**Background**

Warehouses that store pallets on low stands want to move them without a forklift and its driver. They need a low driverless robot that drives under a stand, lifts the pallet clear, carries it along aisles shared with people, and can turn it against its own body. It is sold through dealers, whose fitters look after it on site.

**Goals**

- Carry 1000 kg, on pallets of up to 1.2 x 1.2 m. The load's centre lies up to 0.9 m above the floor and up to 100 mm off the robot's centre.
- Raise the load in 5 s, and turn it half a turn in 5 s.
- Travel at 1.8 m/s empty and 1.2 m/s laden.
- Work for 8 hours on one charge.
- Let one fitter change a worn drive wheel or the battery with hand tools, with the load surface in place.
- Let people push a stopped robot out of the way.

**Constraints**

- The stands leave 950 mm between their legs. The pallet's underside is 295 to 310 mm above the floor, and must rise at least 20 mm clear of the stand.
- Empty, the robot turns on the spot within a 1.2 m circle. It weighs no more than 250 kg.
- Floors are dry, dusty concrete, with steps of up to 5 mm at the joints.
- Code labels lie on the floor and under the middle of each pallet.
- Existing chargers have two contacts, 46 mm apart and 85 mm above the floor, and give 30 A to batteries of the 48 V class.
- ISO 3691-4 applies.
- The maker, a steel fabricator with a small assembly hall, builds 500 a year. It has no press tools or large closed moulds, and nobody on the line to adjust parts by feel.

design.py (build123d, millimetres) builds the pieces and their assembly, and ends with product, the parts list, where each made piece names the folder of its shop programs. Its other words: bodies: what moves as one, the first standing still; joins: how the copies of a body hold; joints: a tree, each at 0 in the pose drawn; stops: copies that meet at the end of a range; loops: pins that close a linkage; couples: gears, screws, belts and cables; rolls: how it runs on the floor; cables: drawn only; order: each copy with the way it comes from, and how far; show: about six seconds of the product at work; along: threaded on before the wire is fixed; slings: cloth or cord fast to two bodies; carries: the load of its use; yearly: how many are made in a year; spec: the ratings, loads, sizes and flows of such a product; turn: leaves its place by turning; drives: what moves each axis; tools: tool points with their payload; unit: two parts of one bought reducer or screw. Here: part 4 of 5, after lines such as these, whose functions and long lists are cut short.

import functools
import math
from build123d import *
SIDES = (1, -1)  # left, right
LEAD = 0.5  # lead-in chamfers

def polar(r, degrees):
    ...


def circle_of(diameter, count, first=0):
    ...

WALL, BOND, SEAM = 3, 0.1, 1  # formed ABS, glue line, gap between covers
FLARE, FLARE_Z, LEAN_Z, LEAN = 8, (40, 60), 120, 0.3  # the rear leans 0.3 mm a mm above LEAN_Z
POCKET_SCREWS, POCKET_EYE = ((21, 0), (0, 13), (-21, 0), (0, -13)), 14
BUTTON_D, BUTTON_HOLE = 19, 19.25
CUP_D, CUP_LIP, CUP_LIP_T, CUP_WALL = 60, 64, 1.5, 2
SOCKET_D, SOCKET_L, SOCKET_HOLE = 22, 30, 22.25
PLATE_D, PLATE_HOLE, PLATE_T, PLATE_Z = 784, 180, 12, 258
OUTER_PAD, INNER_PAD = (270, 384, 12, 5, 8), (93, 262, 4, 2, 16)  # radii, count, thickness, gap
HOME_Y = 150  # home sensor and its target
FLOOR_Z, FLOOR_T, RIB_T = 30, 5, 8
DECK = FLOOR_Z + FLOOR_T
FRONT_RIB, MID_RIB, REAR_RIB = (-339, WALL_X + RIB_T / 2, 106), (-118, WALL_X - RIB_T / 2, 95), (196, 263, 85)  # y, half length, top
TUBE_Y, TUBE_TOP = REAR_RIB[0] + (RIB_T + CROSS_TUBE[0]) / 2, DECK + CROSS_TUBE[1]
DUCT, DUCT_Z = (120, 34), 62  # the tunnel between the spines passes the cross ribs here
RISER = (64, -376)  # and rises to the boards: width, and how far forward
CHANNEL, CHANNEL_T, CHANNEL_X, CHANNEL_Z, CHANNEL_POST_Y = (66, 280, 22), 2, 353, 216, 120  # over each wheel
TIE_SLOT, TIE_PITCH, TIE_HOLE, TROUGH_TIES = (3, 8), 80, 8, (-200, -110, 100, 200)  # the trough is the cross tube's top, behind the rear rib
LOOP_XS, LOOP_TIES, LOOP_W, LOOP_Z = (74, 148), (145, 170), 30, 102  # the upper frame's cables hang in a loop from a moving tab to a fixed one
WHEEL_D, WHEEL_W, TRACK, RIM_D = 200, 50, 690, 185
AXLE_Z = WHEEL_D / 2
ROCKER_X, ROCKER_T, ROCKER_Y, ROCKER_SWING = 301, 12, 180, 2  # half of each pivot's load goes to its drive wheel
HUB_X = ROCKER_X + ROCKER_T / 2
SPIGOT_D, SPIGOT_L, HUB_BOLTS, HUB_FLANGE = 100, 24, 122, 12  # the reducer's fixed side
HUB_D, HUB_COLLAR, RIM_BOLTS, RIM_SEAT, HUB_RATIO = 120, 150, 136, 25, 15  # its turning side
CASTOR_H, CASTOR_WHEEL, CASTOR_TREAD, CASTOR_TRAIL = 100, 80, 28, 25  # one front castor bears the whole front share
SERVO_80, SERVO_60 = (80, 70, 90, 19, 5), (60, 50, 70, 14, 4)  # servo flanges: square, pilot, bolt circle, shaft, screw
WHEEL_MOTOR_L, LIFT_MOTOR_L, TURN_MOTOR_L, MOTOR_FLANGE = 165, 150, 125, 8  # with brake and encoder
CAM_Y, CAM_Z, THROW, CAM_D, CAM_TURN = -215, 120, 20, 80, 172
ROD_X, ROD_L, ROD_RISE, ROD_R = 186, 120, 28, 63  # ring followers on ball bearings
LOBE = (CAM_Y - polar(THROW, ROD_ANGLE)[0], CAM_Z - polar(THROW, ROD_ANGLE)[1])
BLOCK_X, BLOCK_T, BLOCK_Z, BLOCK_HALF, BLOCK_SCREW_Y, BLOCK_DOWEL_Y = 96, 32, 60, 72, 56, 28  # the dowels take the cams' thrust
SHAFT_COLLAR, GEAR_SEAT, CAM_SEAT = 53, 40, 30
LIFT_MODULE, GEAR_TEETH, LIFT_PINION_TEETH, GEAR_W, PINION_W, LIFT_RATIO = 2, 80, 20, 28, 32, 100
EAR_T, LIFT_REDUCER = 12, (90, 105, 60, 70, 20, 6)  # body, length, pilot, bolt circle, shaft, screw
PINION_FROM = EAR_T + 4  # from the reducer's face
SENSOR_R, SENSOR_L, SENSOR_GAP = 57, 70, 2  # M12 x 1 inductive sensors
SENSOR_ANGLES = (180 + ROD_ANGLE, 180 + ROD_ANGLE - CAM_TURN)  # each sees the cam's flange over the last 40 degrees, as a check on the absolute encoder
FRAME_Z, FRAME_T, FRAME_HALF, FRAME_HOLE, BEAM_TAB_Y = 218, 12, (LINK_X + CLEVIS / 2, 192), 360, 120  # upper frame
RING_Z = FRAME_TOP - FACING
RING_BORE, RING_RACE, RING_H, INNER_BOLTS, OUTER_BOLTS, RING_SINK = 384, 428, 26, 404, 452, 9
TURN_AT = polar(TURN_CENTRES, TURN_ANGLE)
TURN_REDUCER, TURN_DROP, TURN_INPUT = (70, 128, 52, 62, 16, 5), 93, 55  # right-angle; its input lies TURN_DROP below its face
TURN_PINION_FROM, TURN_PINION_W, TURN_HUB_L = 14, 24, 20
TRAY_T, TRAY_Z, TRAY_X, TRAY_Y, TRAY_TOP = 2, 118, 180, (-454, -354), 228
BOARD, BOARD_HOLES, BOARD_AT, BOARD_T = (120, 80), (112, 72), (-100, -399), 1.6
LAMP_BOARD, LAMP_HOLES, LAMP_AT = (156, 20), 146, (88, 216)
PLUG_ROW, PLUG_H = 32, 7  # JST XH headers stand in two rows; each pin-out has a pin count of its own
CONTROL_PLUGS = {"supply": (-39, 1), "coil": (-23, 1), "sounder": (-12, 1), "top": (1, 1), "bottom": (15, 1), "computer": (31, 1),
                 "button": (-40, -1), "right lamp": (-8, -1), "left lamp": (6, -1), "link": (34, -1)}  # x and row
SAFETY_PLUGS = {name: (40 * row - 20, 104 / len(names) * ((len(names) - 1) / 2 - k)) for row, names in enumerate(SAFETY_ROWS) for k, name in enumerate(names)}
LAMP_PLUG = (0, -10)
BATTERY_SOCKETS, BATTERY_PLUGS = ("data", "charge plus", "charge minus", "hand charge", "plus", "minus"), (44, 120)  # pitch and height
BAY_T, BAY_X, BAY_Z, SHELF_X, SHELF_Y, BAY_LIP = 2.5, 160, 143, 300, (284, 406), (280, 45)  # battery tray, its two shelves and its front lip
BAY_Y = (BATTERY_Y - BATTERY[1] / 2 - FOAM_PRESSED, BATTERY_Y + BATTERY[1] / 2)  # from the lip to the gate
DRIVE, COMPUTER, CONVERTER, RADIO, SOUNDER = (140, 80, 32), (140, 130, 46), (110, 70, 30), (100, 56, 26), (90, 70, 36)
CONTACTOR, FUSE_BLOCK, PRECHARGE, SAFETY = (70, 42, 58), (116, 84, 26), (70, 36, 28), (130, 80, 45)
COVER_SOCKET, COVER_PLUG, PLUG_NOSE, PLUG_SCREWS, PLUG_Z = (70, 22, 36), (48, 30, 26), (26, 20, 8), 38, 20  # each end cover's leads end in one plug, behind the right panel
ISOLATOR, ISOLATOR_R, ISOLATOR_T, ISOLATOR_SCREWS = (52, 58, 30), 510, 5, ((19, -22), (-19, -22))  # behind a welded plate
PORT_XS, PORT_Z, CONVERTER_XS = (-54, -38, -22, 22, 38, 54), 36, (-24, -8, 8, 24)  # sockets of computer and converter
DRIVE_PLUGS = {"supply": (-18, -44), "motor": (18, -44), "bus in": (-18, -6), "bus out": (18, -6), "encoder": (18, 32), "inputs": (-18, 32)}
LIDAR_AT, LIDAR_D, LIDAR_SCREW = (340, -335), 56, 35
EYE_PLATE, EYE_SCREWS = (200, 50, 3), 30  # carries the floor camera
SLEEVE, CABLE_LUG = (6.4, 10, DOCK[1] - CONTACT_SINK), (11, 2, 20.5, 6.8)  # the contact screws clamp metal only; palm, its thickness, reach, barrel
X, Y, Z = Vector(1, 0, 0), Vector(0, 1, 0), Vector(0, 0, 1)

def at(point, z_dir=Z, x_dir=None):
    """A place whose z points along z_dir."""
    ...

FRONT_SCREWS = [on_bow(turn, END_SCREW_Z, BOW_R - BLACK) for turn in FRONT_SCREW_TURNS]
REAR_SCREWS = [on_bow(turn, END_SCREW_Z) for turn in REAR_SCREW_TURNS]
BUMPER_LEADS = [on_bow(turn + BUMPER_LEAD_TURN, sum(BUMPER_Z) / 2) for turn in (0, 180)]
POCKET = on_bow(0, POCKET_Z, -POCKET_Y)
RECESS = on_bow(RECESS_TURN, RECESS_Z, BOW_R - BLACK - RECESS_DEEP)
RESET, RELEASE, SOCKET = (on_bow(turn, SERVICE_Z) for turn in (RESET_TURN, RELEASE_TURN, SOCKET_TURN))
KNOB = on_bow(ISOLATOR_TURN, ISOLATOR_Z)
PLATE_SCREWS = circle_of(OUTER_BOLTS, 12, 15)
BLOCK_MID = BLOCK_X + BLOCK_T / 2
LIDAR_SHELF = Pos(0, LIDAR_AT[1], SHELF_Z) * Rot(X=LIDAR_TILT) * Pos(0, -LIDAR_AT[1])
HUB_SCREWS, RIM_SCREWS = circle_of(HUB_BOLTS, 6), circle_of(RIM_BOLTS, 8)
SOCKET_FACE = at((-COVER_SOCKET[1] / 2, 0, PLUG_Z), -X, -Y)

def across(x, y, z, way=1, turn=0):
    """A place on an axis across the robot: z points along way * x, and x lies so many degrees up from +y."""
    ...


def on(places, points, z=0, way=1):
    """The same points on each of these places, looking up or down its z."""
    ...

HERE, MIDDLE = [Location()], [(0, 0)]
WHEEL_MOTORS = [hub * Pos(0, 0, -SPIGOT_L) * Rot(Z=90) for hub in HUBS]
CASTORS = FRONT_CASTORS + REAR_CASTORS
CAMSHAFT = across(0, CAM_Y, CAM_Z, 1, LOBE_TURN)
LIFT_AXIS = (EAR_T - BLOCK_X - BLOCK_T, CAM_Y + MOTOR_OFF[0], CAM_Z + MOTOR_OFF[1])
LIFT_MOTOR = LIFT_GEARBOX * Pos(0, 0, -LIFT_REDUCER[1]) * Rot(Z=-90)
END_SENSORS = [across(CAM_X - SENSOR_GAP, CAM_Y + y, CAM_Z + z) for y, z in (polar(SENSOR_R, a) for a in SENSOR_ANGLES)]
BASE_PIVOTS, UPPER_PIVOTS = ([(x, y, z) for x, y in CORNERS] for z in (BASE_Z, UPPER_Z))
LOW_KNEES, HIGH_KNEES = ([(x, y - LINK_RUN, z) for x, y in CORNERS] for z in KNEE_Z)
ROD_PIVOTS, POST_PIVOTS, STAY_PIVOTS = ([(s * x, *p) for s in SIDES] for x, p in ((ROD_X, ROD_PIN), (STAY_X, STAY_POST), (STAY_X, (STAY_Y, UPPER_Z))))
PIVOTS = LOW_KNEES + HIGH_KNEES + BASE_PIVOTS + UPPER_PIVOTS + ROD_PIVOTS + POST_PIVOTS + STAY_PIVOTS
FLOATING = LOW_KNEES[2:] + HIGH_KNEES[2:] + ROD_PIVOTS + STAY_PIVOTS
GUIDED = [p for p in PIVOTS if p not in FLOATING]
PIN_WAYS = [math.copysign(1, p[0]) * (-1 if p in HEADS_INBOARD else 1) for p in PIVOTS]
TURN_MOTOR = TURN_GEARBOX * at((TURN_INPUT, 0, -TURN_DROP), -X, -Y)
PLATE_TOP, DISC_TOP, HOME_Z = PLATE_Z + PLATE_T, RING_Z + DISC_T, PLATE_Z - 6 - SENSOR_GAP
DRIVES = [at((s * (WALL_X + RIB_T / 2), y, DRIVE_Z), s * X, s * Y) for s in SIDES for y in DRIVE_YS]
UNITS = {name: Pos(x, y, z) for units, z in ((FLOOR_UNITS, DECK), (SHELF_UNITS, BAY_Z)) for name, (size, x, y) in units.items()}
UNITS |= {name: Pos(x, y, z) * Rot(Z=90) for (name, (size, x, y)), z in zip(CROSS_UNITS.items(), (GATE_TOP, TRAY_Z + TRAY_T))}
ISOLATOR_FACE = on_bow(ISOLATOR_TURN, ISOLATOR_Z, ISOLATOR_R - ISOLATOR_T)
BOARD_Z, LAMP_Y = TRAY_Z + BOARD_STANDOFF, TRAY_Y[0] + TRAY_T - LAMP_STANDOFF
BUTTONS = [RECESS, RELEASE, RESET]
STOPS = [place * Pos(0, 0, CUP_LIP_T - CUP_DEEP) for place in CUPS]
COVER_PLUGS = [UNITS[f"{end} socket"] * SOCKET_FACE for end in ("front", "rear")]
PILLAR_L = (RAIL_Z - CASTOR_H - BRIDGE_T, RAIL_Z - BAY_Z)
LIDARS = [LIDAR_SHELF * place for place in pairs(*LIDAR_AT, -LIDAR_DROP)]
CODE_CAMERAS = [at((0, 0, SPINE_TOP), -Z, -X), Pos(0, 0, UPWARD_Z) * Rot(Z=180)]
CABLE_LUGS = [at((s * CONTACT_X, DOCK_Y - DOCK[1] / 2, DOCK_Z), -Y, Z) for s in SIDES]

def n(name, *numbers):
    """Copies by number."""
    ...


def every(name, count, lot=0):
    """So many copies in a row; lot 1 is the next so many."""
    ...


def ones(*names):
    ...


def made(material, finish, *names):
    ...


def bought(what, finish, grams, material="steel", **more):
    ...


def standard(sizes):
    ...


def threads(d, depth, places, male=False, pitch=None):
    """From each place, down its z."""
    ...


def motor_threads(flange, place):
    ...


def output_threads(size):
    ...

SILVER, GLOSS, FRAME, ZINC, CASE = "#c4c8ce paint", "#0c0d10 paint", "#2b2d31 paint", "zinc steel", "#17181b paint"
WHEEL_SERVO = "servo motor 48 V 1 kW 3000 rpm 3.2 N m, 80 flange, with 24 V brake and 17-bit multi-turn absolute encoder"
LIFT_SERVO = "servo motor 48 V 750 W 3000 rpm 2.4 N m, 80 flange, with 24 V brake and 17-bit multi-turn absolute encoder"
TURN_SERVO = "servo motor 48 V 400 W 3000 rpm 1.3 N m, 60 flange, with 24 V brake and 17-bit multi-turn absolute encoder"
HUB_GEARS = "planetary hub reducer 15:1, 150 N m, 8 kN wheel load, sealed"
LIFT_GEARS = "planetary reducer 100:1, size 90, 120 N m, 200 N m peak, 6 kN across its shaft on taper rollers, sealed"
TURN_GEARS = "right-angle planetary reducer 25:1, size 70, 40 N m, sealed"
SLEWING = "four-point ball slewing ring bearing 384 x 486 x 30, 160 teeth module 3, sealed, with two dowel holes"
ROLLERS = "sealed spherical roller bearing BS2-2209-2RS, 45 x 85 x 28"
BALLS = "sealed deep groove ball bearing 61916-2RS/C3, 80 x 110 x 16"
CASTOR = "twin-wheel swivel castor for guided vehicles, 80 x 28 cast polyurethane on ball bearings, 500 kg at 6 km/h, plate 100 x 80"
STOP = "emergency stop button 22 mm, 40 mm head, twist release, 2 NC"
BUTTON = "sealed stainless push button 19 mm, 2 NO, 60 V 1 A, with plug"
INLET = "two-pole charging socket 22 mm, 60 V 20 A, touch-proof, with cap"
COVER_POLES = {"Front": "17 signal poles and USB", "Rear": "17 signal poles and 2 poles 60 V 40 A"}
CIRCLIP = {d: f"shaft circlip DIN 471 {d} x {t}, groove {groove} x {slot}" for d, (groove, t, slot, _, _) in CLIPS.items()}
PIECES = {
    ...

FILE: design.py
    **made("ABS", SILVER, "Front shell", "Rear shell", "Left panel", "Right panel", "Top cover"),
    **made("ABS", GLOSS, "Fascia", "Rear band", "Left band", "Right band"),
    **made("acrylic", "#eef3f8 plastic", "Light lens"),
    **made("acrylic", "clear", "Camera pane"),
    "Rocker buffer": bought("polyurethane bump stop 25 x 20, 90 Shore A, stud M6 x 6", "black rubber", 20, "rubber", threads=threads(6, 6, HERE, True)),
    "Rest pad": bought("polyurethane bump stop 25 x 20, 90 Shore A, stud M5 x 6", "black rubber", 20, "rubber", threads=threads(5, 6, HERE, True)),
    "Rocker bush": bought("flanged composite bush 25 x 28 x 21.5, flange 35", "tin-plated steel", 24),
    "Link bush": bought("wrapped composite bush 20 x 23 x 20", "tin-plated steel", 15.2),
    "Guide bush": bought("flanged composite bush 20 x 23 x 11.5, flange 30", "tin-plated steel", 12),
    "Cam bearing outer ring": bought(BALLS, "steel", 170),
    "Cam bearing inner ring": bought(BALLS, "steel", 230),
    "Bearing outer ring": bought(ROLLERS, "steel", 270),
    "Bearing inner ring": bought(ROLLERS, "steel", 430),
    "Shaft circlip": bought(CIRCLIP[CAM_SEAT], "blackened steel", 3.2, "spring steel", flexible=True),
    "Cam circlip": bought(CIRCLIP[CAM_D], "blackened steel", 28, "spring steel", flexible=True),
    "Gear key": bought("parallel key DIN6885 A 12 x 8 x 32, steel 42CrMo4", "steel", 22),
    "Cam key": bought("parallel key DIN6885 A 8 x 7 x 32, steel C45", "steel", 13),
    "Wheel motor": bought(WHEEL_SERVO, CASE, 3600, "aluminium"),
    "Wheel motor shaft": bought(WHEEL_SERVO, "steel", 135),
    "Lift motor": bought(LIFT_SERVO, CASE, 3100, "aluminium"),
    "Lift motor shaft": bought(LIFT_SERVO, "steel", 135),
    "Turn motor": bought(TURN_SERVO, CASE, 1600, "aluminium"),
    "Turn motor shaft": bought(TURN_SERVO, "steel", 75),
    "Hub reducer": bought(HUB_GEARS, "blackened steel", 2500, threads=motor_threads(SERVO_80, Pos(0, 0, -SPIGOT_L)) + threads(8, HUB_FLANGE, on(HERE, HUB_SCREWS, 0, -1))),
    "Hub reducer output": bought(HUB_GEARS, "steel", 2600, threads=threads(6, 12, on(HERE, RIM_SCREWS, RIM_SEAT))),
    "Hub reducer input": bought(HUB_GEARS, "steel", 300),
    "Lift reducer": bought(LIFT_GEARS, "aluminium", 3200, threads=motor_threads(SERVO_80, Pos(0, 0, -LIFT_REDUCER[1])) + output_threads(LIFT_REDUCER)),
    "Lift reducer output": bought(LIFT_GEARS, "steel", 370, threads=threads(6, 13, [Pos(0, 0, PINION_FROM + PINION_W - LEAD)])),
    "Lift reducer input": bought(LIFT_GEARS, "steel", 200),
    "Turn reducer": bought(TURN_GEARS, "aluminium", 1800, threads=motor_threads(SERVO_60, at((TURN_INPUT, 0, -TURN_DROP), -X)) + output_threads(TURN_REDUCER)),
    "Turn reducer output": bought(TURN_GEARS, "steel", 350, threads=threads(5, 13, [Pos(0, 0, TURN_PINION_FROM + TURN_HUB_L - LEAD)])),
    "Turn reducer input": bought(TURN_GEARS, "steel", 150),
    "Slewing inner ring": bought(SLEWING, "steel", 5700),
    "Slewing outer ring": bought(SLEWING, "steel", 7300, threads=threads(8, 18, on(HERE, PLATE_SCREWS, PLATE_Z - RING_Z))),
    "Castor plate": bought(CASTOR, ZINC, 700),
    "Castor fork": bought(CASTOR, ZINC, 300),
    "Castor wheels": bought(CASTOR, "#7a2320 plastic", 780, "polyurethane"),
    "Lift pinion washer": bought("penny washer M6, 25 x 1.5", ZINC, 5.4),
    "Turn pinion washer": bought("penny washer M5, 20 x 1.2", ZINC, 2.8),
    "Charging block washer": bought("large washer ISO7093 M5, 15 x 1", ZINC, 1.2),
    "Top cover washer": bought("thick washer DIN7349 M5, 15 x 2", ZINC, 2.4),
    "Contact sleeve": bought("brass round spacer M6 x 25, plain, outside 10", "brass", 9.8, "brass"),
    "Cable lug": bought("bare ring terminal 10 mm2, M6", "tin", 3.6, "copper"),
    "Tray spacer": bought("aluminium round spacer M4 x 10, plain, outside 8", "aluminium", 0.97, "aluminium"),
    "Shield spacer": bought("aluminium round spacer M4 x 22, plain, outside 8", "aluminium", 2.1, "aluminium"),
    "Lidar spacer": bought("aluminium round spacer M3 x 8, plain, outside 6", "aluminium", 0.44, "aluminium"),
    **{f"{end} pillar": bought(f"steel hexagon spacer M5 x {length:g}, male-female, 8 across flats", ZINC, round(0.435 * length), threads=threads(5, 8, HERE, True) + threads(5, 12, [Pos(0, 0, length)]))
       for end, length in zip(("Front", "Rear"), PILLAR_L)},
    "Bellows": bought("round folding bellows of coated fabric, 700 x 748, 6 to 90 long, with self-adhesive cuffs", "black fabric", 220, "fabric"),
    "Proximity sensor": bought("inductive proximity sensor M12 x 1, 24 V PNP, 4 mm range", "nickel", 30, "brass", threads=threads(12, SENSOR_L - 5, HERE, True, 1)),
    "Servo drive": bought("DC servo drive 48 V 25 A, 75 A peak, CANopen, safe torque off, safe speed signal, 24 V input for logic and brake output", CASE, 450, "aluminium"),
    "Computer": bought("fanless navigation computer 24 V 30 W with inertial sensor, Ethernet and USB", "aluminium", 1100, "aluminium"),
    "Converter": bought("DC-DC converter 48 V to 24 V 10 A, with remote on input", "aluminium", 400, "aluminium"),
    "Sounder": bought("voice sounder 24 V 5 W", "black plastic", 150, "ABS"),
    "Radio": bought("Wi-Fi client 24 V 4 W with two antennas", "black plastic", 220, "aluminium"),
    "Main contactor": bought("DC contactor 100 A, 24 V coil, with mirror contact", "black plastic", 190, "PA6"),
    "Charge contactor": bought("DC contactor 100 A, 24 V coil, with mirror contact", "black plastic", 190, "PA6"),
    "Precharge module": bought("precharge module 60 V, 22 ohm 50 W resistor with 24 V relay", "aluminium", 120, "aluminium"),
    "Safety controller": bought("safety controller 24 V 8 W, PL e category 4, with two-axis speed monitor, 8k2 edge inputs, restart interlock and contactor monitoring", "#e3b505 plastic", 520, "PC"),
    "Charge socket": bought(INLET, "black plastic", 22, "PA6", threads=threads(SOCKET_D, 14, HERE, True, 1)),
    "Charge socket nut": bought(INLET, "nickel", 6, "brass", threads=threads(SOCKET_D, 4, [Pos(0, 0, 4)], pitch=1)),
    **{f"{end} socket": bought(f"modular connector socket, flange housing, keyed, {poles}", "grey plastic", 70, "PA6", threads=threads(3, 8, on([SOCKET_FACE], circle_of(PLUG_SCREWS, 2))))
       for end, poles in COVER_POLES.items()},
    **{f"{end} plug": bought(f"modular connector plug, side-entry hood, keyed, {poles}", "grey plastic", 50, "PA6") for end, poles in COVER_POLES.items()},
    "Fuse block": bought("fuse block 58 V 100 A, eight fuses, with minus bus", "black plastic", 280, "PA6"),
    "Isolator": bought("battery isolator switch 60 V 150 A, panel mounting, lockable", "red plastic", 200, "PA6", threads=threads(5, 9, on(HERE, ISOLATOR_SCREWS))),
    "Battery": bought("lithium iron phosphate battery 51.2 V 40 Ah, 100 A, with protection board, fuse, thermistors and fused charge sockets", "#23272c paint", 17000),
    "Code camera": bought("code reading camera 24 V 3 W with ring light, Ethernet", CASE, 110, "aluminium", threads=threads(4, 9, on(HERE, circle_of(EYE_SCREWS, 2), 0, -1))),
    "Depth camera": bought("depth camera 5 V 2.5 W, USB", CASE, 90, "aluminium", threads=threads(3, 8, on(HERE, POCKET_SCREWS))),
    "Lidar": bought("safety laser scanner 24 V 4 W, 270 degrees, Ethernet, two safe outputs, 16 switched field sets", "black plastic", 280, "PC", threads=threads(3, 8, on(HERE, circle_of(2 * LIDAR_SCREW, 2)))),
    "Bumper edge": bought("rubber safety switch edge 24 V, 13 x 17, self-adhesive foot, four-wire, with 8k2 end resistor", "black rubber", 180, "rubber"),
    "Earth strap": bought("antistatic strap, conductive rubber 20 x 2", "black rubber", 4, "rubber"),
    "Push button": bought(BUTTON, "stainless steel", 18, "stainless steel", threads=threads(BUTTON_D, 22, HERE, True, 1)),
    "Push button nut": bought(BUTTON, "nickel", 3, "brass", threads=threads(BUTTON_D, 3, [Pos(0, 0, 3)], pitch=1)),
    "Stop button": bought(STOP, "black plastic", 14, "PA6", threads=threads(22, 12.5, [Pos(0, 0, -0.5)], True, 1.5)),
    "Stop button head": bought(STOP, "#c8202c plastic", 14, "PA6"),
    "Stop button nut": bought(STOP, "grey plastic", 4, "PA6", threads=threads(22, 6, [Pos(0, 0, -CUP_WALL)], pitch=1.5)),
    "Stop button contacts": bought(STOP, "grey plastic", 28, "PA6"),
    # Screws go in with medium threadlocker; those of the covers and boards have a nylon patch instead
    **standard({"Keeper screw": "ISO4762 M6x12", "Hub screw": "ISO4762 M8x20", "Motor screw": "ISO4762 M5x16", "Rim screw": "ISO4762 M6x40", "Castor screw": "ISO4762 M8x16",
                "Block dowel": "ISO2338 10x24", "Block screw": "ISO4762 M12x40", "Lift reducer screw": "ISO7380 M6x20", "Lift pinion screw": "ISO7380 M6x12", "Sensor nut": "ISO4035 M12x1",
                "Turn reducer screw": "ISO10642 M5x20", "Turn motor screw": "ISO4762 M4x16", "Turn pinion screw": "ISO7380 M5x12", "Guard screw": "ISO4762 M4x30", "Ring screw": "ISO4762 M8x25",
                "Disc screw": "ISO7380 M4x8", "Plate screw": "ISO10642 M8x25", "Home target screw": "ISO4762 M6x10", "Tray screw": "ISO4762 M4x20", "Board standoff": "STANDOFF M3x8",
                "Lamp standoff": "STANDOFF M3x16", "Board screw": "ISO7380 M3x8", "Drive screw": "ISO4762 M4x10", "Unit screw": "ISO4762 M4x8", "Battery tray screw": "ISO7380 M5x8",
                "Strap screw": "ISO4762 M5x8", "Charging block screw": "ISO4762 M5x80", "Contact screw": "ISO10642 M6x40", "Contact nut": "ISO4032 M6", "Camera plate screw": "ISO4762 M5x10",
                "Floor camera screw": "ISO7380 M4x10", "Shelf screw": "ISO7380 M4x10", "Lidar screw": "ISO7380 M3x16", "Earth screw": "ISO7380 M5x8", "Gear guard screw": "ISO7380 M4x8",
                "Strap nut": "CLINCH M5", "Shelf nut": "CLINCH M4", "Pin screw": "ISO7380 M4x10", "Ring dowel": "ISO2338 6x16", "Gate screw": "ISO4762 M6x12", "Isolator screw": "ISO7380 M5x12",
                "Channel screw": "ISO7380 M5x10", "Top cover screw": "ISO7380 M5x12", "Stay screw": "ISO4762 M5x10", "Rail screw": "ISO10642 M5x20", "Shield screw": "ISO7380 M4x30",
                "Hanger nut": "CLINCH M4", "Plug screw": "ISO4762 M3x30"}),
    "Cover screw": {"bought": "ISO7380 M5x8", "finish": "stainless steel"},
    "Depth camera screw": {"bought": "ISO7380 M3x8", "finish": "stainless steel"},
}
PIECES["Sensor block"]["threads"] = threads(12, BLOCK_T, [across(BLOCK_T / 2, *polar(SENSOR_R, a)) for a in SENSOR_ANGLES], pitch=1)

HANDS = ("left", "right")
STOP_NAMES = (*HANDS, "rear")
CORNER_NAMES = [f"{hand} {end}" for hand in HANDS for end in ("front", "rear")]
CASTOR_NAMES = [f"{hand} {end} castor" for end in ("front", "rear") for hand in HANDS]
BODIES, JOINS, JOINTS, LOOPS = {"chassis": []}, [], [], []


def join(how, firsts, seconds):
    """Pair by pair, or all to one."""
    JOINS.extend([a, seconds[k * len(seconds) // len(firsts)], how] for k, a in enumerate(firsts))


def hinge(name, parent, members, point, axis=(1, 0, 0), moves=None, **more):
    BODIES[moves or name] = members
    JOINTS.append({"name": name, "type": "hinge", "on": parent, "moves": moves or name, "at": list(point), "axis": list(axis), **more})


def loop(first, second, point):
    LOOPS.append({"between": [first, second], "at": list(point), "axis": [1, 0, 0]})


def numbers(pivots):
    return [PIVOTS.index(p) + 1 for p in pivots]


def pinned(pivots):
    return n("Link pin", *numbers(pivots)) + n("Pin screw", *numbers(pivots))

def bushed(link, *pivots):
    bushes = [bush for p in pivots for bush in (every("Guide bush", 2, GUIDED.index(p)) if p in GUIDED else n("Link bush", FLOATING.index(p) + 1))]
    join("press", bushes, link)
    return link + bushes


# Chassis
ON_FLOOR = [*every("Spine", 2), *ones("Front rib", "Middle rib", "Rear rib", "Cross tube", "Castor bridge", "Bridge web", "Isolator plate"), *every("Post plate", 2), *every("Front lug", 4),
            *every("Rear lug", 4), *every("Rocker lug", 4), *every("Bearing pad", 2), *every("Cover tab", 8), *every("Cover post", 2), *every("Rail post", 4), *every("Channel post", 4)]
join("weld", ON_FLOOR, n("Floor"))
for rib, members in (("Front rib", every("Spine", 2) + every("Post plate", 2) + n("Castor bridge")), ("Middle rib", every("Spine", 2) + every("Front lug", 4) + every("Post plate", 2)),
                     ("Rear rib", every("Spine", 2) + every("Rear lug", 4) + n("Cross tube") + n("Rocker lug", 2, 4)), ("Cross tube", every("Rocker lug", 4)), ("Castor bridge", n("Bridge web"))):
    join("weld", members, n(rib))
join("weld", every("Bearing pad", 2), every("Spine", 2))  # MAG fillets up each pad's front end and along its top, where a leg of 3.5 clears the bearing block
join("weld", every("Post spacer", 2), every("Post plate", 2))
join("weld", every("Post cheek", 2), every("Post spacer", 2))
join("press", every("Block dowel", 4), every("Bearing pad", 2))

# Running gear
for k, (hand, s) in enumerate(zip(HANDS, SIDES)):
    arm, boss, seat = (n(name, k + 1) for name in ("Rocker arm", "Rocker boss", "Castor seat"))
    gussets = every("Seat gusset", 2, k)
    join("weld", boss + seat + gussets, arm)
    join("weld", gussets, seat)
    join("press", every("Rocker bush", 2, k), boss)
    join("overmould", n("Tread", k + 1), n("Wheel rim", k + 1))
    hinge(f"{hand} rocker", "chassis", arm + boss + seat + gussets + every("Rocker bush", 2, k) + n("Hub reducer", k + 1) + every("Hub screw", 6, k) + n("Wheel motor", k + 1)
          + every("Motor screw", 4, k) + n("Castor plate", k + 3) + every("Castor screw", 4, k + 2), (s * ROCKER_X, ROCKER_Y, AXLE_Z), range=[-ROCKER_SWING, ROCKER_SWING], holds_by="load")
    hinge(f"{hand} wheel", f"{hand} rocker", n("Hub reducer output", k + 1) + n("Wheel rim", k + 1) + n("Tread", k + 1) + every("Rim screw", 8, k), (s * TRACK / 2, 0, AXLE_Z))
    hinge(f"{hand} wheel rotor", f"{hand} rocker", n("Wheel motor shaft", k + 1) + n("Hub reducer input", k + 1), (s * (HUB_X - SPIGOT_L), 0, AXLE_Z))
for k, (name, (x, y)) in enumerate(zip(CASTOR_NAMES, CASTORS)):
    hinge(name, "chassis" if y < 0 else f"{HANDS[k % 2]} rocker", n("Castor fork", k + 1), (x, y, CASTOR_H - 14), (0, 0, 1))
    hinge(f"{name} wheels", name, n("Castor wheels", k + 1), (x, y - CASTOR_TRAIL, CASTOR_WHEEL / 2))

# Lift
hinge("lift", "chassis", ones("Camshaft", "Lift gear", "Gear key") + [c for name in ("Bearing inner ring", "Cam bearing inner ring", "Cam", "Cam key", "Shaft circlip", "Cam circlip") for c in every(name, 2)],
      (BLOCK_MID, CAM_Y, CAM_Z), (-1, 0, 0), "camshaft", range=[0, CAM_TURN])  # from dead centre to dead centre
hinge("lift pinion", "chassis", ones("Lift reducer output", "Lift pinion", "Lift pinion washer", "Lift pinion screw"), LIFT_AXIS, (-1, 0, 0))
hinge("lift rotor", "chassis", ones("Lift motor shaft", "Lift reducer input"), LIFT_MOTOR.position, (-1, 0, 0))
join("press", every("Bearing inner ring", 2), n("Camshaft"))
join("press", n("Bearing outer ring", 2), n("Motor block"))
join("press", every("Cam bearing inner ring", 2), every("Cam", 2))
join("press", every("Cam bearing outer ring", 2), every("Cam follower", 2))
join("snap", every("Cam circlip", 2), every("Cam", 2))
join("snap", every("Shaft circlip", 2), n("Camshaft"))
for k, (hand, s) in enumerate(zip(HANDS, SIDES)):
    hinge(f"{hand} follower", "camshaft", bushed(n("Cam follower", k + 1), ROD_PIVOTS[k]) + n("Cam bearing outer ring", k + 1), (s * ROD_X, *LOBE))
MIDDLE_FRAME = every("Side bar", 4) + every("Follower lug", 4) + ones("Front tube", "Rear tube") + every("Post spacer", 2, 1)
join("weld", MIDDLE_FRAME[:8], n("Front tube"))
join("weld", MIDDLE_FRAME[:4], n("Rear tube"))
join("weld", MIDDLE_FRAME[:4], every("Post spacer", 2, 1))
hinge("middle frame", "left follower", MIDDLE_FRAME + pinned(LOW_KNEES + HIGH_KNEES + ROD_PIVOTS), ROD_PIVOTS[0])
loop("right follower", "middle frame", ROD_PIVOTS[1])
for k, corner in enumerate(CORNER_NAMES):
    hinge(f"{corner} lower link", "chassis", bushed(n("Lift link", k + 1), BASE_PIVOTS[k], LOW_KNEES[k]), BASE_PIVOTS[k])
    loop(f"{corner} lower link", "middle frame", LOW_KNEES[k])
    hinge(f"{corner} upper link", "middle frame", bushed(n("Lift link", k + 5), HIGH_KNEES[k], UPPER_PIVOTS[k]), HIGH_KNEES[k])
    if k:
        loop(f"{corner} upper link", "upper frame", UPPER_PIVOTS[k])
join("weld", every("Upper beam", 4) + every("Centring lug", 4) + ones("Seat hoop", "Loop tab"), n("Upper plate"))
join("press", every("Ring dowel", 2), n("Upper plate"))
join("press", every("Hanger nut", 2), n("Camera hanger"))
join("glue", ones("Camera pane", "Bellows", "Bellows"), ones("Camera disc", "Lift shield", "Top cover"))
hinge("upper frame", "left front upper link", ones("Upper plate", "Seat hoop", "Loop tab", "Turn reducer", "Turn motor", "Pinion guard", "Slewing inner ring", "Camera disc", "Camera pane", "Camera hanger", "Lift shield")
      + every("Upper beam", 4) + every("Centring lug", 4) + pinned(UPPER_PIVOTS + STAY_PIVOTS) + every("Turn reducer screw", 4) + every("Turn motor screw", 4) + every("Guard screw", 2) + every("Ring screw", 12)
      + every("Ring dowel", 2) + every("Disc screw", 8) + every("Hanger nut", 2) + every("Shield spacer", 6) + every("Shield screw", 6)
      + n("Code camera", 2) + n("Proximity sensor", 3) + n("Sensor nut", 3, 4), UPPER_PIVOTS[0])
for k, hand in enumerate(HANDS):
    hinge(f"{hand} centring link", "chassis", bushed(n("Centring link", k + 1), POST_PIVOTS[k], STAY_PIVOTS[k]), POST_PIVOTS[k])
    loop(f"{hand} centring link", "upper frame", STAY_PIVOTS[k])

# Turntable
PADS = every("Outer pad", OUTER_PAD[2]) + every("Inner pad", INNER_PAD[2])
join("glue", PADS, n("Load plate"))
hinge("turn", "upper frame", ones("Slewing outer ring", "Load plate", "Home target screw") + every("Plate screw", 12) + PADS, (0, 0, RING_Z + RING_H / 2), (0, 0, 1), "turntable")
hinge("turn pinion", "upper frame", ones("Turn reducer output", "Turn pinion", "Turn pinion washer", "Turn pinion screw"), (*TURN_AT, FRAME_Z), (0, 0, 1))
hinge("turn rotor", "upper frame", ones("Turn motor shaft", "Turn reducer input"), TURN_MOTOR.position)

# Electrics and covers
join("press", every("Board standoff", 4) + every("Lamp standoff", 4) + n("Shelf nut", 7, 8), n("Electronics tray"))
join("press", every("Strap nut", 6) + every("Shelf nut", 6), n("Battery tray"))
join("glue", every("Battery pad", 6), every("Battery strap", 2) + n("Battery tray"))
join("glue", every("Rail pad", 8), every("Cover rail", 2))
join("glue", n("Stop cup", 3), n("Rear shell"))
join("glue", ones("Front shell") + every("Light lens", 2) + every("Stop cup", 2), n("Fascia"))
join("glue", ones("Rear band", "Left band", "Right band") + every("Bumper edge", 2), ones("Rear shell", "Left panel", "Right panel", "Front shell", "Rear shell"))
for k, (hand, place) in enumerate(zip(STOP_NAMES, STOPS)):
    BODIES[f"{hand} stop button"] = n("Stop button head", k + 1)
    JOINTS.append({"name": f"{hand} stop button", "type": "slide", "on": "chassis", "moves": f"{hand} stop button", "at": list((place * Pos(0, 0, 10)).position),
                   "axis": list(-Plane(place).z_dir), "range": [0, 5]})


# ---------------------------------------------------------------- order of assembly

def put(names, way=Z, travel=300):
    return {"put": names, "from": list(Vector(way)), "travel": travel}


def lead_in(names, *moves):
    """By several moves, given from the place outward."""
    return {"put": names, "path": [list(move) for move in moves]}


def first(names):
    return {"put": names}


def along(name, numbers, places, travel=60):
    """Each copy down the z of its place."""
    return [put(n(name, k), Plane(place).z_dir, travel) for k, place in zip(numbers, places)]


def group(name, *steps):
    return {"group": name, "steps": list(steps)}


def unit_of(*names):
    return [f"@{name}" for name in names]


def pinning(*lots, travel=100):
    """Each pin slides straight in, and gets its screw."""
    return [put(n(name, k), PIN_WAYS[k - 1] * X, travel) for pivots in lots for k in numbers(pivots) for name in ("Link pin", "Pin screw")]


def link_group(name):
    """The second flanged bush of each eye goes in from the other side."""
    link, *bushes = BODIES[name]
    seconds = [bush for bush in bushes if bush.startswith("Guide")][1::2]
    return group(name, first([link]), put([bush for bush in bushes if bush not in seconds], X, 30), put(seconds, -X, 30))


def stop_steps(k):
    way = Plane(STOPS[k]).z_dir
    parts = ((("Stop cup",), way), (("Stop button", "Stop button head"), way), (("Stop button nut",), -way), (("Stop button contacts",), -way))
    return [put([f"{name}-{k + 1}" for name in names], side, 70) for names, side in parts]


def rocker_steps(k, hand, s):
    one = lambda *names: [f"{name}-{k + 1}" for name in names]
    return [group(f"{hand} rocker", first(one("Rocker arm")), put(one("Rocker boss"), s * X, 60), put(one("Castor seat"), -s * X, 30), put(every("Seat gusset", 2, k), Z, 30),
                  put(n("Rocker bush", 2 * k + 1), X, 30), put(n("Rocker bush", 2 * k + 2), -X, 30),
                  put(one("Hub reducer", "Hub reducer output", "Hub reducer input"), s * X, 60), put(every("Hub screw", 6, k), -s * X, 30),
                  put(one("Wheel motor", "Wheel motor shaft"), -s * X, 60), put(every("Motor screw", 4, k), -s * X, 180),
                  put([f"{name}-{k + 3}" for name in ("Castor plate", "Castor fork", "Castor wheels")], -Z, 60), put(every("Castor screw", 4, k + 2), -Z, 100)),
            put(unit_of(f"{hand} rocker")), put(one("Rocker pin"), s * X, 90), lead_in(one("Keeper"), 4 * Y, s * 30 * X), put(every("Keeper screw", 2, k), s * X, 30)]


def side_steps(k, hand, s):
    """The wheel goes on from outside, so that it is changed with only the side panel off."""
    panel, band = (f"{hand.title()} {name}" for name in ("panel", "band"))
    return [group(f"{hand} wheel", first(n("Wheel rim", k + 1)), {"put": n("Tread", k + 1), "in_place": "poured"}),  # the melt fills the mould round the primed rim
            put(unit_of(f"{hand} wheel"), s * X, 120), put(every("Rim screw", 8, k), s * X, 60),
            group(f"{hand} side", first(n(panel)), put(n(band), -s * X, 60)), put(unit_of(f"{hand} side"), s * X, 150), put(n("Cover screw", 7 + 2 * k, 8 + 2 * k), s * X, 30)]


def unit_steps(name, travel=100):
    k = 2 * list(UNITS).index(name.lower().removesuffix(" module"))
    return [put(n(name), Z, travel), put(n("Unit screw", k + 1, k + 2), Z, 20)]


LOWER_LINKS, UPPER_LINKS = ([f"{corner} {level} link" for corner in CORNER_NAMES] for level in ("lower", "upper"))
SHELF_UP = Plane(LIDAR_SHELF).z_dir
ORDER = [
    # weld the chassis
    first(n("Floor")), put(every("Spine", 2)), put(ones("Front rib", "Middle rib", "Rear rib")), put(n("Cross tube")), put(every("Post plate", 2)), put(every("Post spacer", 2)), put(every("Post cheek", 2)),
    put(every("Front lug", 4) + every("Rear lug", 4) + every("Rocker lug", 4)), put(ones("Bridge web") + every("Bearing pad", 2)), put(n("Castor bridge")),
    put(every("Cover tab", 8) + every("Cover post", 2) + every("Rail post", 4) + every("Channel post", 4) + n("Isolator plate")),
    # running gear, and the units on the floor
    put(every("Rocker buffer", 4) + every("Rest pad", 2) + every("Block dowel", 4), Z, 30),
    *[put([f"{name}-{k}" for name in ("Castor plate", "Castor fork", "Castor wheels")], -Z, 120) for k in (1, 2)], put(every("Castor screw", 8), -Z, 100),
    *unit_steps("Computer"), *unit_steps("Sounder"), *unit_steps("Main contactor"), *unit_steps("Precharge module"), *unit_steps("Rear socket"),
    *[step for k, (hand, s) in enumerate(zip(HANDS, SIDES)) for step in rocker_steps(k, hand, s)],
    group("floor camera", first(n("Camera plate")), put(n("Code camera"), -Z, 30), put(every("Floor camera screw", 2), Z, 30)), put(unit_of("floor camera")), put(every("Camera plate screw", 2), Z, 30),
    put(n("Earth strap"), -Z, 30), put(n("Earth screw"), -Z, 20),
    # lift drive
    *[group(f"{hand} follower", first(n("Cam follower", k + 1)), put(n("Cam bearing outer ring", k + 1) + n("Cam bearing inner ring", k + 1), X, 30), put(BODIES[f"{hand} follower"][1:2], X, 30))
      for k, hand in enumerate(HANDS)],
    group("lift drive", first(n("Camshaft")),
          *[put(n("Bearing inner ring", k + 1) + n("Bearing outer ring", k + 1), s * X, 130) for k, s in enumerate(SIDES)], put(n("Sensor block"), X, 130), put(n("Motor block"), -X, 130),
          put(n("Gear key") + every("Cam key", 2), Plane(CAMSHAFT).x_dir, 20), put(n("Proximity sensor", 1, 2), X, 70), put(n("Sensor nut", 1, 2), X, 50),
          group("lift gearmotor", first(ones("Lift reducer", "Lift reducer output", "Lift reducer input")), put(ones("Lift motor", "Lift motor shaft"), X, 60), put(every("Motor screw", 4, 2), X, 160)),
          put(unit_of("lift gearmotor"), X, 400), put(every("Lift reducer screw", 4), -X, 30), put(n("Lift gear"), -X, 100),
          put(n("Lift pinion"), -X, 50), put(n("Lift pinion washer"), -X, 20), put(n("Lift pinion screw"), -X, 20),
          *[put(name, s * X, 60) for k, (hand, s) in enumerate(zip(HANDS, SIDES)) for name in (n("Cam", k + 1), n("Shaft circlip", k + 1), unit_of(f"{hand} follower"), n("Cam circlip", k + 1))]),
    put(unit_of("lift drive")), put(every("Block screw", 4), -Z, 50),
    # linkage: one link at a time is laid in its fork and pinned; the frames are lowered, and each link is swung to its hole
    *[link_group(name) for name in LOWER_LINKS + UPPER_LINKS + [f"{hand} centring link" for hand in HANDS]],
    put(unit_of(*LOWER_LINKS)), *pinning(BASE_PIVOTS),
    group("middle frame", first(ones("Front tube", "Rear tube")), *[put(n("Follower lug", k), way * X, 120) for k, way in ((2, 1), (1, 1), (3, -1), (4, -1))],
          *[put(n(name, k), s * X, 120) for s, inner, spacer, outer in ((1, 2, 3, 1), (-1, 3, 4, 4)) for name, k in (("Side bar", inner), ("Post spacer", spacer), ("Side bar", outer))]),
    put(unit_of("middle frame")), *pinning(LOW_KNEES), *pinning(ROD_PIVOTS, travel=60), put(unit_of(*UPPER_LINKS[1::2])), *pinning(HIGH_KNEES[1::2]),
    put(n("Gear guard"), Z, 150), put(every("Gear guard screw", 2), Z, 20),
    group("upper frame", first(n("Upper plate")), put(every("Upper beam", 4) + every("Centring lug", 4) + ones("Seat hoop", "Loop tab"), -Z, 50), put(every("Ring dowel", 2), Z, 20),
          group("turn gearmotor", first(ones("Turn reducer", "Turn reducer output", "Turn reducer input")), put(ones("Turn motor", "Turn motor shaft"), X, 60), put(every("Turn motor screw", 4), X, 140)),
          put(unit_of("turn gearmotor"), -Z, 60), put(every("Turn reducer screw", 4), Z, 30),
          put(n("Turn pinion"), Z, 40), put(n("Turn pinion washer"), Z, 30), put(n("Turn pinion screw"), Z, 30), put(n("Pinion guard"), Z, 40), put(every("Guard screw", 2), Z, 40),
          put(unit_of(*UPPER_LINKS[::2], *(f"{hand} centring link" for hand in HANDS)), -Z, 80), *pinning(UPPER_PIVOTS[::2], STAY_PIVOTS, travel=60)),
    put(unit_of("upper frame")), *pinning(HIGH_KNEES[::2], UPPER_PIVOTS[1::2], POST_PIVOTS),
    # slewing ring, on its two dowels, and upward camera
    put(ones("Slewing inner ring", "Slewing outer ring"), Z, 60), put(every("Ring screw", 12), Z, 40),
    group("camera hanger", first(n("Camera hanger")), put(every("Hanger nut", 2), -Z, 20), put(n("Code camera", 2), Z, 80), put(n("Disc screw", 7, 8), -Z, 20)),
    group("upward camera", first(n("Camera disc")), put(unit_of("camera hanger"), -Z, 30), put(n("Disc screw", 5, 6), Z, 20), put(n("Camera pane"), Z, 20),
          put(n("Proximity sensor", 3), -Z, 40), put(n("Sensor nut", 3), Z, 30), put(n("Sensor nut", 4), -Z, 40)),
    put(unit_of("upward camera"), Z, 90), put(every("Disc screw", 4), Z, 20),
    # electrics
    *[step for k, s in enumerate(SIDES) for step in (put(every("Servo drive", 2, k), s * X, 18), put(every("Drive screw", 8, k), s * X, 15))],
    put(every("Cable channel", 2), Z, 60), put(every("Channel screw", 4), Z, 20), *unit_steps("Front socket"),
    put(every("Side stay", 4), Z, 40), put(every("Stay screw", 8), Z, 20),
    group("boards", first(n("Electronics tray")), put(every("Board standoff", 4) + n("Shelf nut", 7, 8), -Z, 20), put(every("Lamp standoff", 4), Y, 30), put(n("Control board"), Z, 20),
          put(every("Board screw", 4), Z, 20), *unit_steps("Safety controller"), put(every("Lamp board", 2), -Y, 20), put(every("Board screw", 4, 1), -Y, 20)),
    put(every("Tray spacer", 4), Z, 30), put(unit_of("boards"), -Y, 200), put(every("Tray screw", 4), Z, 40),
    group("battery tray", first(n("Battery tray")), put(every("Strap nut", 6) + every("Shelf nut", 6), -Z, 20), put(every("Battery pad", 2, 2), Y, 20)),
    lead_in(unit_of("battery tray"), 2 * Z, 15 * Y, 300 * Z), put(every("Battery tray screw", 4), Z, 20),
    *[group(f"strap {k + 1}", first(n("Battery strap", k + 1)), put(every("Battery pad", 2, k), -Z, 20)) for k in range(2)],
    lead_in(unit_of("strap 1", "strap 2"), 2 * Z, 15 * Y, 300 * Z), put(every("Strap screw", 4), Z, 20),
    *unit_steps("Fuse block"), *unit_steps("Converter"), *unit_steps("Radio"), put(n("Isolator"), Z, 150), put(every("Isolator screw", 2), Plane(KNOB).z_dir, 20),
    # the battery slides in from behind, under its straps, and the gate shuts it in
    group("charging block", first(n("Charging block")), put(every("Charging contact", 2), Y, 20), put(every("Contact screw", 2), Y, 50),
          put(every("Contact sleeve", 2), -Y, 40), put(every("Cable lug", 2), -Y, 20), put(every("Contact nut", 2), -Y, 20)),
    group("gate", first(n("Battery gate")), put(unit_of("charging block")), put(every("Charging block washer", 2), Z, 20),
          put(every("Charging block screw", 2), Z, 100), *unit_steps("Charge contactor")),
    put(n("Battery"), Y, 300), put(unit_of("gate"), Y, 150), put(every("Gate screw", 2), Z, 20),
    *[group(f"{hand} lidar", first(n(f"{hand.title()} lidar shelf")), put(every("Lidar spacer", 2, k), -SHELF_UP, 20), put(n("Lidar", k + 1), -SHELF_UP, 50),
            put(every("Lidar screw", 2, k), SHELF_UP, 30)) for k, hand in enumerate(HANDS)],
    put(unit_of("left lidar", "right lidar"), Z, 120), put(every("Shelf screw", 4), SHELF_UP, 20),
    # top cover and plate; the other covers come off without them
    put(every("Front pillar", 2) + every("Rear pillar", 2), Z, 150),
    *[group(f"rail {k + 1}", first(n("Cover rail", k + 1)), put(every("Rail pad", 4, k), Z, 20)) for k in range(2)], put(unit_of("rail 1", "rail 2"), Z, 40), put(every("Rail screw", 8), Z, 30),
    put(n("Top cover"), Z, 100), put(every("Top cover washer", 4), Z, 20), put(every("Top cover screw", 4), Z, 30),
    put(n("Bellows"), Z, 40), put(every("Shield spacer", 6), Z, 40), put(n("Lift shield"), Z, 40), put(every("Shield screw", 6), Z, 40),
    group("load plate", first(n("Load plate")), put(n("Home target screw"), -Z, 20), put(PADS, Z, 20)), put(unit_of("load plate"), Z, 60), put(every("Plate screw", 12), Z, 40),
    group("rear cover", first(n("Rear shell")), put(n("Rear band"), -Y, 100), put(n("Bumper edge", 2), Y, 60),
          *[put(n(name + part, k), way * Plane(place).z_dir, 50) for name, k, place in (("Push button", 2, RELEASE), ("Push button", 3, RESET), ("Charge socket", 1, SOCKET))
            for part, way in (("", 1), (" nut", -1))], *stop_steps(2)),
    put(unit_of("rear cover"), Y, 300), *along("Cover screw", (3, 4, 5, 6), REAR_SCREWS),
    group("front cover", first(n("Fascia")), put(n("Front shell"), -Y, 250), put(n("Bumper edge"), -Y, 60), put(every("Light lens", 2), Y, 20),
          put(n("Depth camera"), Y, 30), put(every("Depth camera screw", 4), -Y, 80), put(n("Push button"), Plane(RECESS).z_dir, 50), put(n("Push button nut"), -Plane(RECESS).z_dir, 40),
          *stop_steps(0), *stop_steps(1)),
    put(unit_of("front cover"), -Y, 300), *along("Cover screw", (1, 2), FRONT_SCREWS),
    # the end covers are wired on the bench, and plugged in through the open right side
    put(ones("Front plug", "Rear plug"), -X, 60), put(every("Plug screw", 4), -X, 40),
    *[step for k, (hand, s) in enumerate(zip(HANDS, SIDES)) for step in side_steps(k, hand, s)],
]


# ---------------------------------------------------------------- harness

def plug(place, x=0, y=0, z=0, way=Z, body="chassis"):
    """A cable's end on a unit: its body, its point and the way that it leaves."""
    point = (place * Pos(x, y, z)).position
    return body, point, (place * Pos(Vector(x, y, z) + way)).position - point


def cable(d, colour, start, end, *corners):
    """Out of each plug until level with the next corner, then straight from corner to corner, with bends of 3.5 d. A corner on a moving body names it last."""
    r, corners = 3.5 * d, [(c[3] if len(c) > 3 else "chassis", Vector(c[:3])) for c in corners]
    nearest = [corners[k][1] for k in (0, -1)] if corners else [point + way * (r + 3) for _, point, way in (end, start)]
    stubs = [(body, point + way * max(r + 3, (near - point).dot(way))) for (body, point, way), near in zip((start, end), nearest)]
    route, through = [start[:2], stubs[0], *corners, stubs[1], end[:2]], [start]
    for (_, a), (body, p), (_, b) in zip(route, route[1:], route[2:]):
        u, v = (p - a).normalized(), (b - p).normalized()
        reach = max(r * math.tan(math.radians(u.get_angle(v)) / 2), d)
        through += [(body, p - u * reach, u), (body, p + v * reach, v)]
    through.append((*end[:2], -end[2]))
    return {"d": d, "finish": f"{colour} rubber", "through": [[body, [round(c, 2) for c in point], [round(c, 4) for c in way]] for body, point, way in through]}


def motor_plugs(place, flange, length, body="chassis"):
    return [plug(place, 0, flange[0] / 2 + 14, z - length, Y, body) for z in (46, 13)]


def over_wheel(x, way=-1):
    """A lane of a cable channel, forward or backward."""
    return [(x, way * k * (CHANNEL[1] / 2 + 15), CHANNEL_Z + CHANNEL_T + LIE) for k in (-1, 1)]


def in_trough(y):
    """A lane on the cross tube, from left to right."""
    return [(x, y, TUBE_TOP + LIE) for x in (TROUGH_TIES[-1] - 20, TROUGH_TIES[0] + 20)]


def in_tunnel(x):
    """A lane between the spines, forward through both ribs, and up the riser."""
    z, y = DUCT_Z - DUCT[1] / 2 + LIE, RISER[1] + 10
    return [(x, MID_RIB[0] + 25, z), (x, y, z), (x, y, TRAY_Z + 20)]


def in_loop(face, out, z):
    """Down the moving tab from this height, round, and up the fixed one. face: 1 behind the tabs, -1 before them; out: how far outside the loop's middle line."""
    y, (moving, fixed) = REAR_RIB[0] + face * (RIB_T / 2 + LIE - 1), LOOP_XS
    return [(moving - out, y, z, UP), (moving - out, y, LOOP_Z - out, UP), (fixed + out, y, LOOP_Z - out), (fixed + out, y, LOOP_TIES[1] + 22)]


UP, LIE = "upper frame", 5  # a cable's middle lies so far off its support
CONTROL = {name: plug(Pos(*BOARD_AT, BOARD_Z), x, row * PLUG_ROW, BOARD_T + PLUG_H) for name, (x, row) in CONTROL_PLUGS.items()}
SAFE = {name: plug(UNITS["safety controller"], *p, SAFETY[2] + 8) for name, p in SAFETY_PLUGS.items()}
LEFT_DRIVE, TURN_DRIVE, RIGHT_DRIVE, LIFT_DRIVE = ({name: plug(place, *p, DRIVE[2] + 10) for name, p in DRIVE_PLUGS.items()} for place in DRIVES)
LEFT_SERVO, RIGHT_SERVO = (motor_plugs(place, SERVO_80, WHEEL_MOTOR_L, f"{hand} rocker") for place, hand in zip(WHEEL_MOTORS, HANDS))
CAM_SERVO, RING_SERVO = motor_plugs(LIFT_MOTOR, SERVO_80, LIFT_MOTOR_L), motor_plugs(TURN_MOTOR, SERVO_60, TURN_MOTOR_L, UP)
PACK = {name: plug(Pos(0, BAY_Y[1], DECK + BAY_T), (k - 2.5) * BATTERY_PLUGS[0], 10, BATTERY_PLUGS[1], Y) for k, name in enumerate(BATTERY_SOCKETS)}
SWITCH_IN, SWITCH_OUT = (plug(ISOLATOR_FACE, s * ISOLATOR[0] / 4, ISOLATOR[1] / 2 + 4, -ISOLATOR[2] / 2, Y) for s in SIDES)
STUDS = {name: plug(UNITS["fuse block"], x, y, FUSE_BLOCK[2] + z, way) for name, x, y, z, way in (
    ("feed", 25, 37, 12, Z), ("feed out", 30, 37, 7, X), ("minus", -25, 37, 12, Z), ("drives", 30, -37, 7, X))}
BRANCHES = [plug(UNITS["fuse block"], FUSE_BLOCK[1] / 2 + 4, 16 * k, 16, X) for k in range(-2, 3)]
MAIN, CHARGE = ([plug(UNITS[name], 0, s * 11, CONTACTOR[2] + 12) for s in SIDES] + [plug(UNITS[name], 0, s * CONTACTOR[1] / 2, 40, s * Y)] for name, s in (("main contactor", -1), ("charge contactor", -1)))
MAIN_TAPS = [plug(UNITS["main contactor"], 5, s * 11, CONTACTOR[2] + 6, X) for s in SIDES]
RESISTOR = [plug(UNITS["precharge"], 0, 16 * k, PRECHARGE[2] + 8) for k in (1, 0, -1)]
DOCK_MINUS, DOCK_PLUS = (plug(place, CABLE_LUG[2], 0, CABLE_LUG[3] / 2, X) for place in CABLE_LUGS)
FRONT_PORTS, REAR_PORTS = ([plug(UNITS["computer"], x, s * (COMPUTER[0] / 2 - 9), PORT_Z, s * Y) for x in PORT_XS] for s in (-1, 1))
CONVERTER_PORTS = [plug(UNITS["converter"], x, -30, CONVERTER[2] + 8) for x in CONVERTER_XS]
LIDAR_SAFE, LIDAR_DATA = ([plug(place, 0, 14 + k * 3, -56, -Z) for place in LIDARS] for k in (-1, 1))
STOP_LEADS = [plug(place, 0, -19, -40, -Y) for place in STOPS]
EDGE_LEADS = [plug(place, 0, 0, FLARE / 2, -Z) for place in BUMPER_LEADS]
LAMP_LEADS = [plug(at((s * LAMP_AT[0], LAMP_Y, LAMP_AT[1]), -Y), *LAMP_PLUG, BOARD_T + 2.5, -Y) for s in SIDES]
POWER_LEAD, RELEASE_LEAD, RESET_LEAD = (plug(place, z=-28, way=-Z) for place in BUTTONS)
DEPTH_LEAD = plug(POCKET, -28, 0, -WALL - 14, -X)
FRONT_ENTRIES, REAR_ENTRIES = ([plug(place, s * COVER_PLUG[0] / 2, y, z, s * X) for y, z in ((0, 6), (0, 20), (8, 6), (8, 20), (-8, 13))] for place, s in zip(COVER_PLUGS, SIDES))
FRONT_OUTLETS, REAR_OUTLETS = ([plug(UNITS[f"{end} socket"], 0, 14 * k, COVER_SOCKET[2]) for k in (-1, 0, 1)] for end in ("front", "rear"))
FLOOR_EYE, UPWARD_EYE = (plug(place, 0, -31, 12, -Y, body) for place, body in zip(CODE_CAMERAS, ("chassis", UP)))
BOTTOM_LEAD, TOP_LEAD, HOME_LEAD = (plug(place, z=-SENSOR_L, way=-Z, body=body) for place, body in zip([*END_SENSORS, Pos(0, HOME_Y, HOME_Z)], ("chassis", "chassis", UP)))

# Rails
#   51.2 V, 100 A: battery (own fuse and protection) > isolator > fuse block's feed; minus returns by the fuse block's bus. Red and black, 16 mm2.
#   51.2 V drives, 80 A: feed > main contactor > four fuses (30, 30, 25, 15 A) > two wheel drives, lift drive, turn drive. Grey, 2 x 4 mm2 (turn 2 x 2.5).
#     The precharge module bridges the contactor with 22 ohm (2.3 A) for one second before it closes.
#   51.2 V charge: dock contacts > charge contactor > battery, 30 A, dead until the control board closes the contactor. The hand socket, 20 A, goes by the rear plug to the battery.
#   24 V, 10 A: feed > 7.5 A fuse > converter > computer, control board, safety controller, and by the violet bus each drive's logic, encoder and brake. No stop cuts this rail.
#     The power button starts the converter by its remote input. The control board's relay holds it on, and lets go at the button or at 10 % charge.
# Motors: each has an orange cable for its three phases and its brake, and a green one for its absolute encoder, to its own drive. Each drive switches its brake.
# Violet: 24 V, CAN and both safe-torque-off lines, from the safety controller to each wheel drive and on to the turn or lift drive; CAN to board, computer and battery.
#   The brake release line ends at the wheel drives: while its button is held the robot can be pushed, and the lift stays braked.
# Yellow, to the safety controller: three stop buttons (two channels each), both bumper edges (8k2, watched for shorts), the lidars' supply, safe outputs and field
#   selection, the wheel drives' safe speed, reset and release buttons, precharge relay, and the main contactor's coil and mirror contact.
#   Every stop is a category 1 stop: the drives brake along their ramp, then both safe-torque-off lines fall and the brakes close.
#   A stop button or a bumper then also opens the contactor, and latches until the reset button is pressed and the mirror contact has shown it open.
#   A lidar leaves the contactor closed. Its field set follows the safe speed: long for travel, and narrow at 0.3 m/s between a rack's legs.
#   The safe speed is 2 m/s empty and 1.5 m/s with the plate raised; with the load's centre within 100 of the plate's, it speeds up and corners at 0.5 m/s2.
#   The lidars see ahead and to the sides of the nose, so reversing, which only docking needs, is held to 0.1 m/s: the robot stops within the rear edge's depth.
#   Turning on the spot, the corners run at 0.3 m/s at most, with the sounder on.
#   The depth camera watches the floor below the beam and the wedge between the lidars' fields: its stop goes by computer, control board and link to the safety controller.
# Blue, to the computer, with their supply: lidar data, depth camera, both code cameras, radio.
# Black, to the control board: lift end sensors, lamps, power button, sounder, charge contactor's coil; the home sensor goes to the turn drive.
# The leads of each end cover are tied to its inside and end in one plug; with that plug out, the stop circuit is open.
# The loom is tied in the channels, the trough and the tunnel. Only the loop and the wheel motors' first spans flex.
CABLES = [
    # battery and charging
    cable(8, "red", PACK["plus"], SWITCH_IN, (107, 492, 158), (154, 453, 183)),
    cable(8, "red", SWITCH_OUT, STUDS["feed"], (154, 446, 201), (171, 380, 223)),
    cable(8, "black", PACK["minus"], STUDS["minus"], (170, 488, 106), (187, 422, 209)),
    cable(8, "red", STUDS["feed out"], MAIN[0], (317, 342, 146)),
    cable(8, "red", MAIN[1], STUDS["drives"], (306, 289, 232)),
    cable(3, "red", MAIN_TAPS[0], RESISTOR[0], (384, 270, 99)),
    cable(3, "red", MAIN_TAPS[1], RESISTOR[1], (376, 248, 95)),
    cable(6, "red", DOCK_PLUS, CHARGE[1]),
    cable(6, "red", CHARGE[0], PACK["charge plus"]),
    cable(6, "black", DOCK_MINUS, PACK["charge minus"]),
    cable(6, "grey", REAR_OUTLETS[2], PACK["hand charge"], (-329, 294, 186), (-168, 297, 193), (-165, 469, 190), (-22, 484, 185)),
    # supplies
    cable(9, "grey", BRANCHES[3], LEFT_DRIVE["supply"], (319, 290, 159), *over_wheel(379), (376, -188, 214)),
    cable(7, "grey", BRANCHES[4], TURN_DRIVE["supply"], (330, 245, 158), *over_wheel(370), (366, -167, 188), (346, -220, 84)),
    cable(9, "grey", BRANCHES[2], RIGHT_DRIVE["supply"], (312, 271, 186), (196, 239, 90), *in_trough(234), (-257, 234, 88), (-257, 234, 223), (-379, 234, 223), *over_wheel(-379), (-386, -184, 206)),
    cable(9, "grey", BRANCHES[1], LIFT_DRIVE["supply"], (309, 264, 172), *in_trough(224), (-257, 224, 85), (-257, 224, 223), (-369, 224, 223), *over_wheel(-369), (-369, -240, 223)),
    cable(6, "grey", BRANCHES[0], CONVERTER_PORTS[0], (298, 266, 156), *in_trough(243), (-219, 275, 81), (-237, 274, 172), (-239, 275, 222)),
    cable(5, "grey", CONVERTER_PORTS[3], REAR_PORTS[1], (-232, 296, 201), (-226, 211, 71)),
    cable(5, "grey", CONVERTER_PORTS[1], SAFE["supply"], (-363, 214, 214), *over_wheel(-361), (-317, -290, 179), (-267, -357, 189), (25, -370, 191)),
    cable(5, "grey", CONVERTER_PORTS[2], CONTROL["supply"], (-314, 241, 210), *over_wheel(-345), (-284, -367, 159)),
    # motors and encoders
    cable(9, "orange", LEFT_SERVO[0], LEFT_DRIVE["motor"], (265, -88, 94), (294, -121, 137), (348, -123, 137)),
    cable(9, "orange", RIGHT_SERVO[0], RIGHT_DRIVE["motor"], (-262, -89, 95), (-291, -117, 146), (-345, -117, 146)),
    cable(8, "orange", CAM_SERVO[0], LIFT_DRIVE["motor"], (-214, -368, 183), (-258, -357, 167), (-346, -275, 148)),
    cable(7, "orange", RING_SERVO[0], TURN_DRIVE["motor"], *in_loop(1, -8, 206), (160, 204, 207), (247, 204, 207), *over_wheel(362)),
    cable(6, "green", LEFT_SERVO[1], LEFT_DRIVE["encoder"], (255, -98, 100), (289, -109, 147), (337, -108, 147)),
    cable(6, "green", RIGHT_SERVO[1], RIGHT_DRIVE["encoder"], (-276, -99, 97), (-283, -126, 147), (-337, -126, 147)),
    cable(6, "green", CAM_SERVO[1], LIFT_DRIVE["encoder"], (67, -376, 187), (-253, -376, 184), (-337, -287, 185)),
    cable(6, "green", RING_SERVO[1], TURN_DRIVE["encoder"], *in_loop(1, 2, 193), (198, 216, 187), *over_wheel(344)),
    # bus
    cable(6, "violet", SAFE["left drives"], LEFT_DRIVE["bus in"], (281, -385, 189), (281, -189, 189), (337, -188, 190)),
    cable(5, "violet", LEFT_DRIVE["bus out"], TURN_DRIVE["bus out"]),
    cable(6, "violet", SAFE["right drives"], RIGHT_DRIVE["bus in"], (34, -395, 194), (-279, -384, 192), (-280, -171, 192), (-344, -153, 168)),
    cable(5, "violet", RIGHT_DRIVE["bus out"], LIFT_DRIVE["bus in"]),
    cable(4, "violet", SAFE["link"], CONTROL["link"]),
    cable(4, "violet", FRONT_PORTS[2], CONTROL["computer"], (-51, 38, 75), (-51, -93, 75), *in_tunnel(-16), (-22, -367, 152)),
    cable(4, "violet", PACK["data"], REAR_PORTS[2], (-163, 474, 99), (-163, 217, 77)),
    # safety
    cable(5, "yellow", LIDAR_SAFE[0], SAFE["left lidar"], (298, -330, 120), (294, -345, 175), (261, -424, 192)),
    cable(5, "yellow", LIDAR_SAFE[1], SAFE["right lidar"], (-341, -361, 119), (-295, -400, 190), (68, -400, 194)),
    cable(4, "yellow", LEFT_DRIVE["inputs"], SAFE["left speed"], (329, -186, 184), (288, -191, 184), (288, -342, 184)),
    cable(4, "yellow", RIGHT_DRIVE["inputs"], SAFE["right speed"], (-328, -151, 183), (-273, -348, 177), (-226, -375, 194)),
    cable(4, "yellow", MAIN[2], SAFE["contactor"], (376, 275, 102), (340, 215, 119), *over_wheel(326), (307, -234, 191), (292, -333, 194)),

    cable(3, "yellow", RESISTOR[2], SAFE["precharge"], (365, 157, 83), *over_wheel(331), (292, -210, 179), (292, -338, 179)),
    cable(7, "yellow", FRONT_OUTLETS[0], SAFE["front cover"], (-302, -344, 116), (-163, -411, 183)),
    cable(7, "yellow", REAR_OUTLETS[0], SAFE["rear cover"], (-332, 175, 225), *over_wheel(-330), (-289, -323, 169), (-261, -386, 169), (39, -414, 199)),
    # data
    cable(5, "blue", FRONT_PORTS[5], LIDAR_DATA[0], *in_tunnel(16), (57, -345, 114), (313, -349, 111)),
    cable(5, "blue", FRONT_PORTS[0], LIDAR_DATA[1], *in_tunnel(-24), (-169, -375, 130)),
    cable(4, "blue", FRONT_PORTS[4], FRONT_OUTLETS[1], *in_tunnel(8), (-14, -362, 138), (-254, -351, 135)),
    cable(4, "blue", FLOOR_EYE, FRONT_PORTS[3], (22, -45, 101), (22, 30, 101)),
    cable(4, "blue", UPWARD_EYE, REAR_PORTS[5], (40, 80, 194, UP), (68, 150, 194, UP), *in_loop(-1, 6, 194), (135, 210, 214), (135, 210, 71)),
    cable(5, "blue", plug(UNITS["radio"], z=RADIO[2] + 8), REAR_PORTS[0], (-205, 299, 188), (-206, 205, 72)),
    # sensors and signals
    cable(4, "black", BOTTOM_LEAD, CONTROL["bottom"], (80, -329, 135)),
    cable(4, "black", TOP_LEAD, CONTROL["top"], (79, -163, 84), (79, -317, 84), (79, -317, 130)),
    cable(4, "black", HOME_LEAD, TURN_DRIVE["inputs"], *in_loop(-1, -6, 163), (148, 201, 214), (275, 201, 214), (320, 159, 228), *over_wheel(337)),
    cable(3, "black", LAMP_LEADS[0], CONTROL["left lamp"], (88, -431, 194)),
    cable(3, "black", LAMP_LEADS[1], CONTROL["right lamp"], (-88, -435, 192)),
    cable(3, "black", FRONT_OUTLETS[2], CONTROL["button"], (-298, -323, 110)),
    cable(3, "black", plug(UNITS["sounder"], SOUNDER[1] / 2, 0, 20, X), CONTROL["sounder"], (-95, -89, 55), *in_tunnel(-9), (-9, -367, 156)),
    cable(3, "black", CHARGE[2], CONTROL["coil"], (-73, 456, 81), (-163, 455, 180), (-163, 306, 180), (-292, 306, 180), *over_wheel(-339), (-280, -367, 164)),
    # on the front cover
    cable(4, "yellow", STOP_LEADS[0], FRONT_ENTRIES[0], (231, -461, 97), (93, -500, 99), (-85, -500, 99), (-214, -465, 97), (-325, -362, 58)),
    cable(4, "yellow", STOP_LEADS[1], FRONT_ENTRIES[3], (-342, -350, 74)),
    cable(3, "yellow", EDGE_LEADS[0], FRONT_ENTRIES[4], (205, -466, 88), (91, -505, 92), (-90, -504, 92), (-214, -467, 86), (-332, -367, 45)),
    cable(3, "black", POWER_LEAD, FRONT_ENTRIES[1], (-143, -453, 137), (-182, -478, 120), (-338, -361, 60)),
    cable(4, "blue", DEPTH_LEAD, FRONT_ENTRIES[2], (-62, -475, 140), (-200, -465, 118), (-262, -425, 92), (-325, -358, 70)),
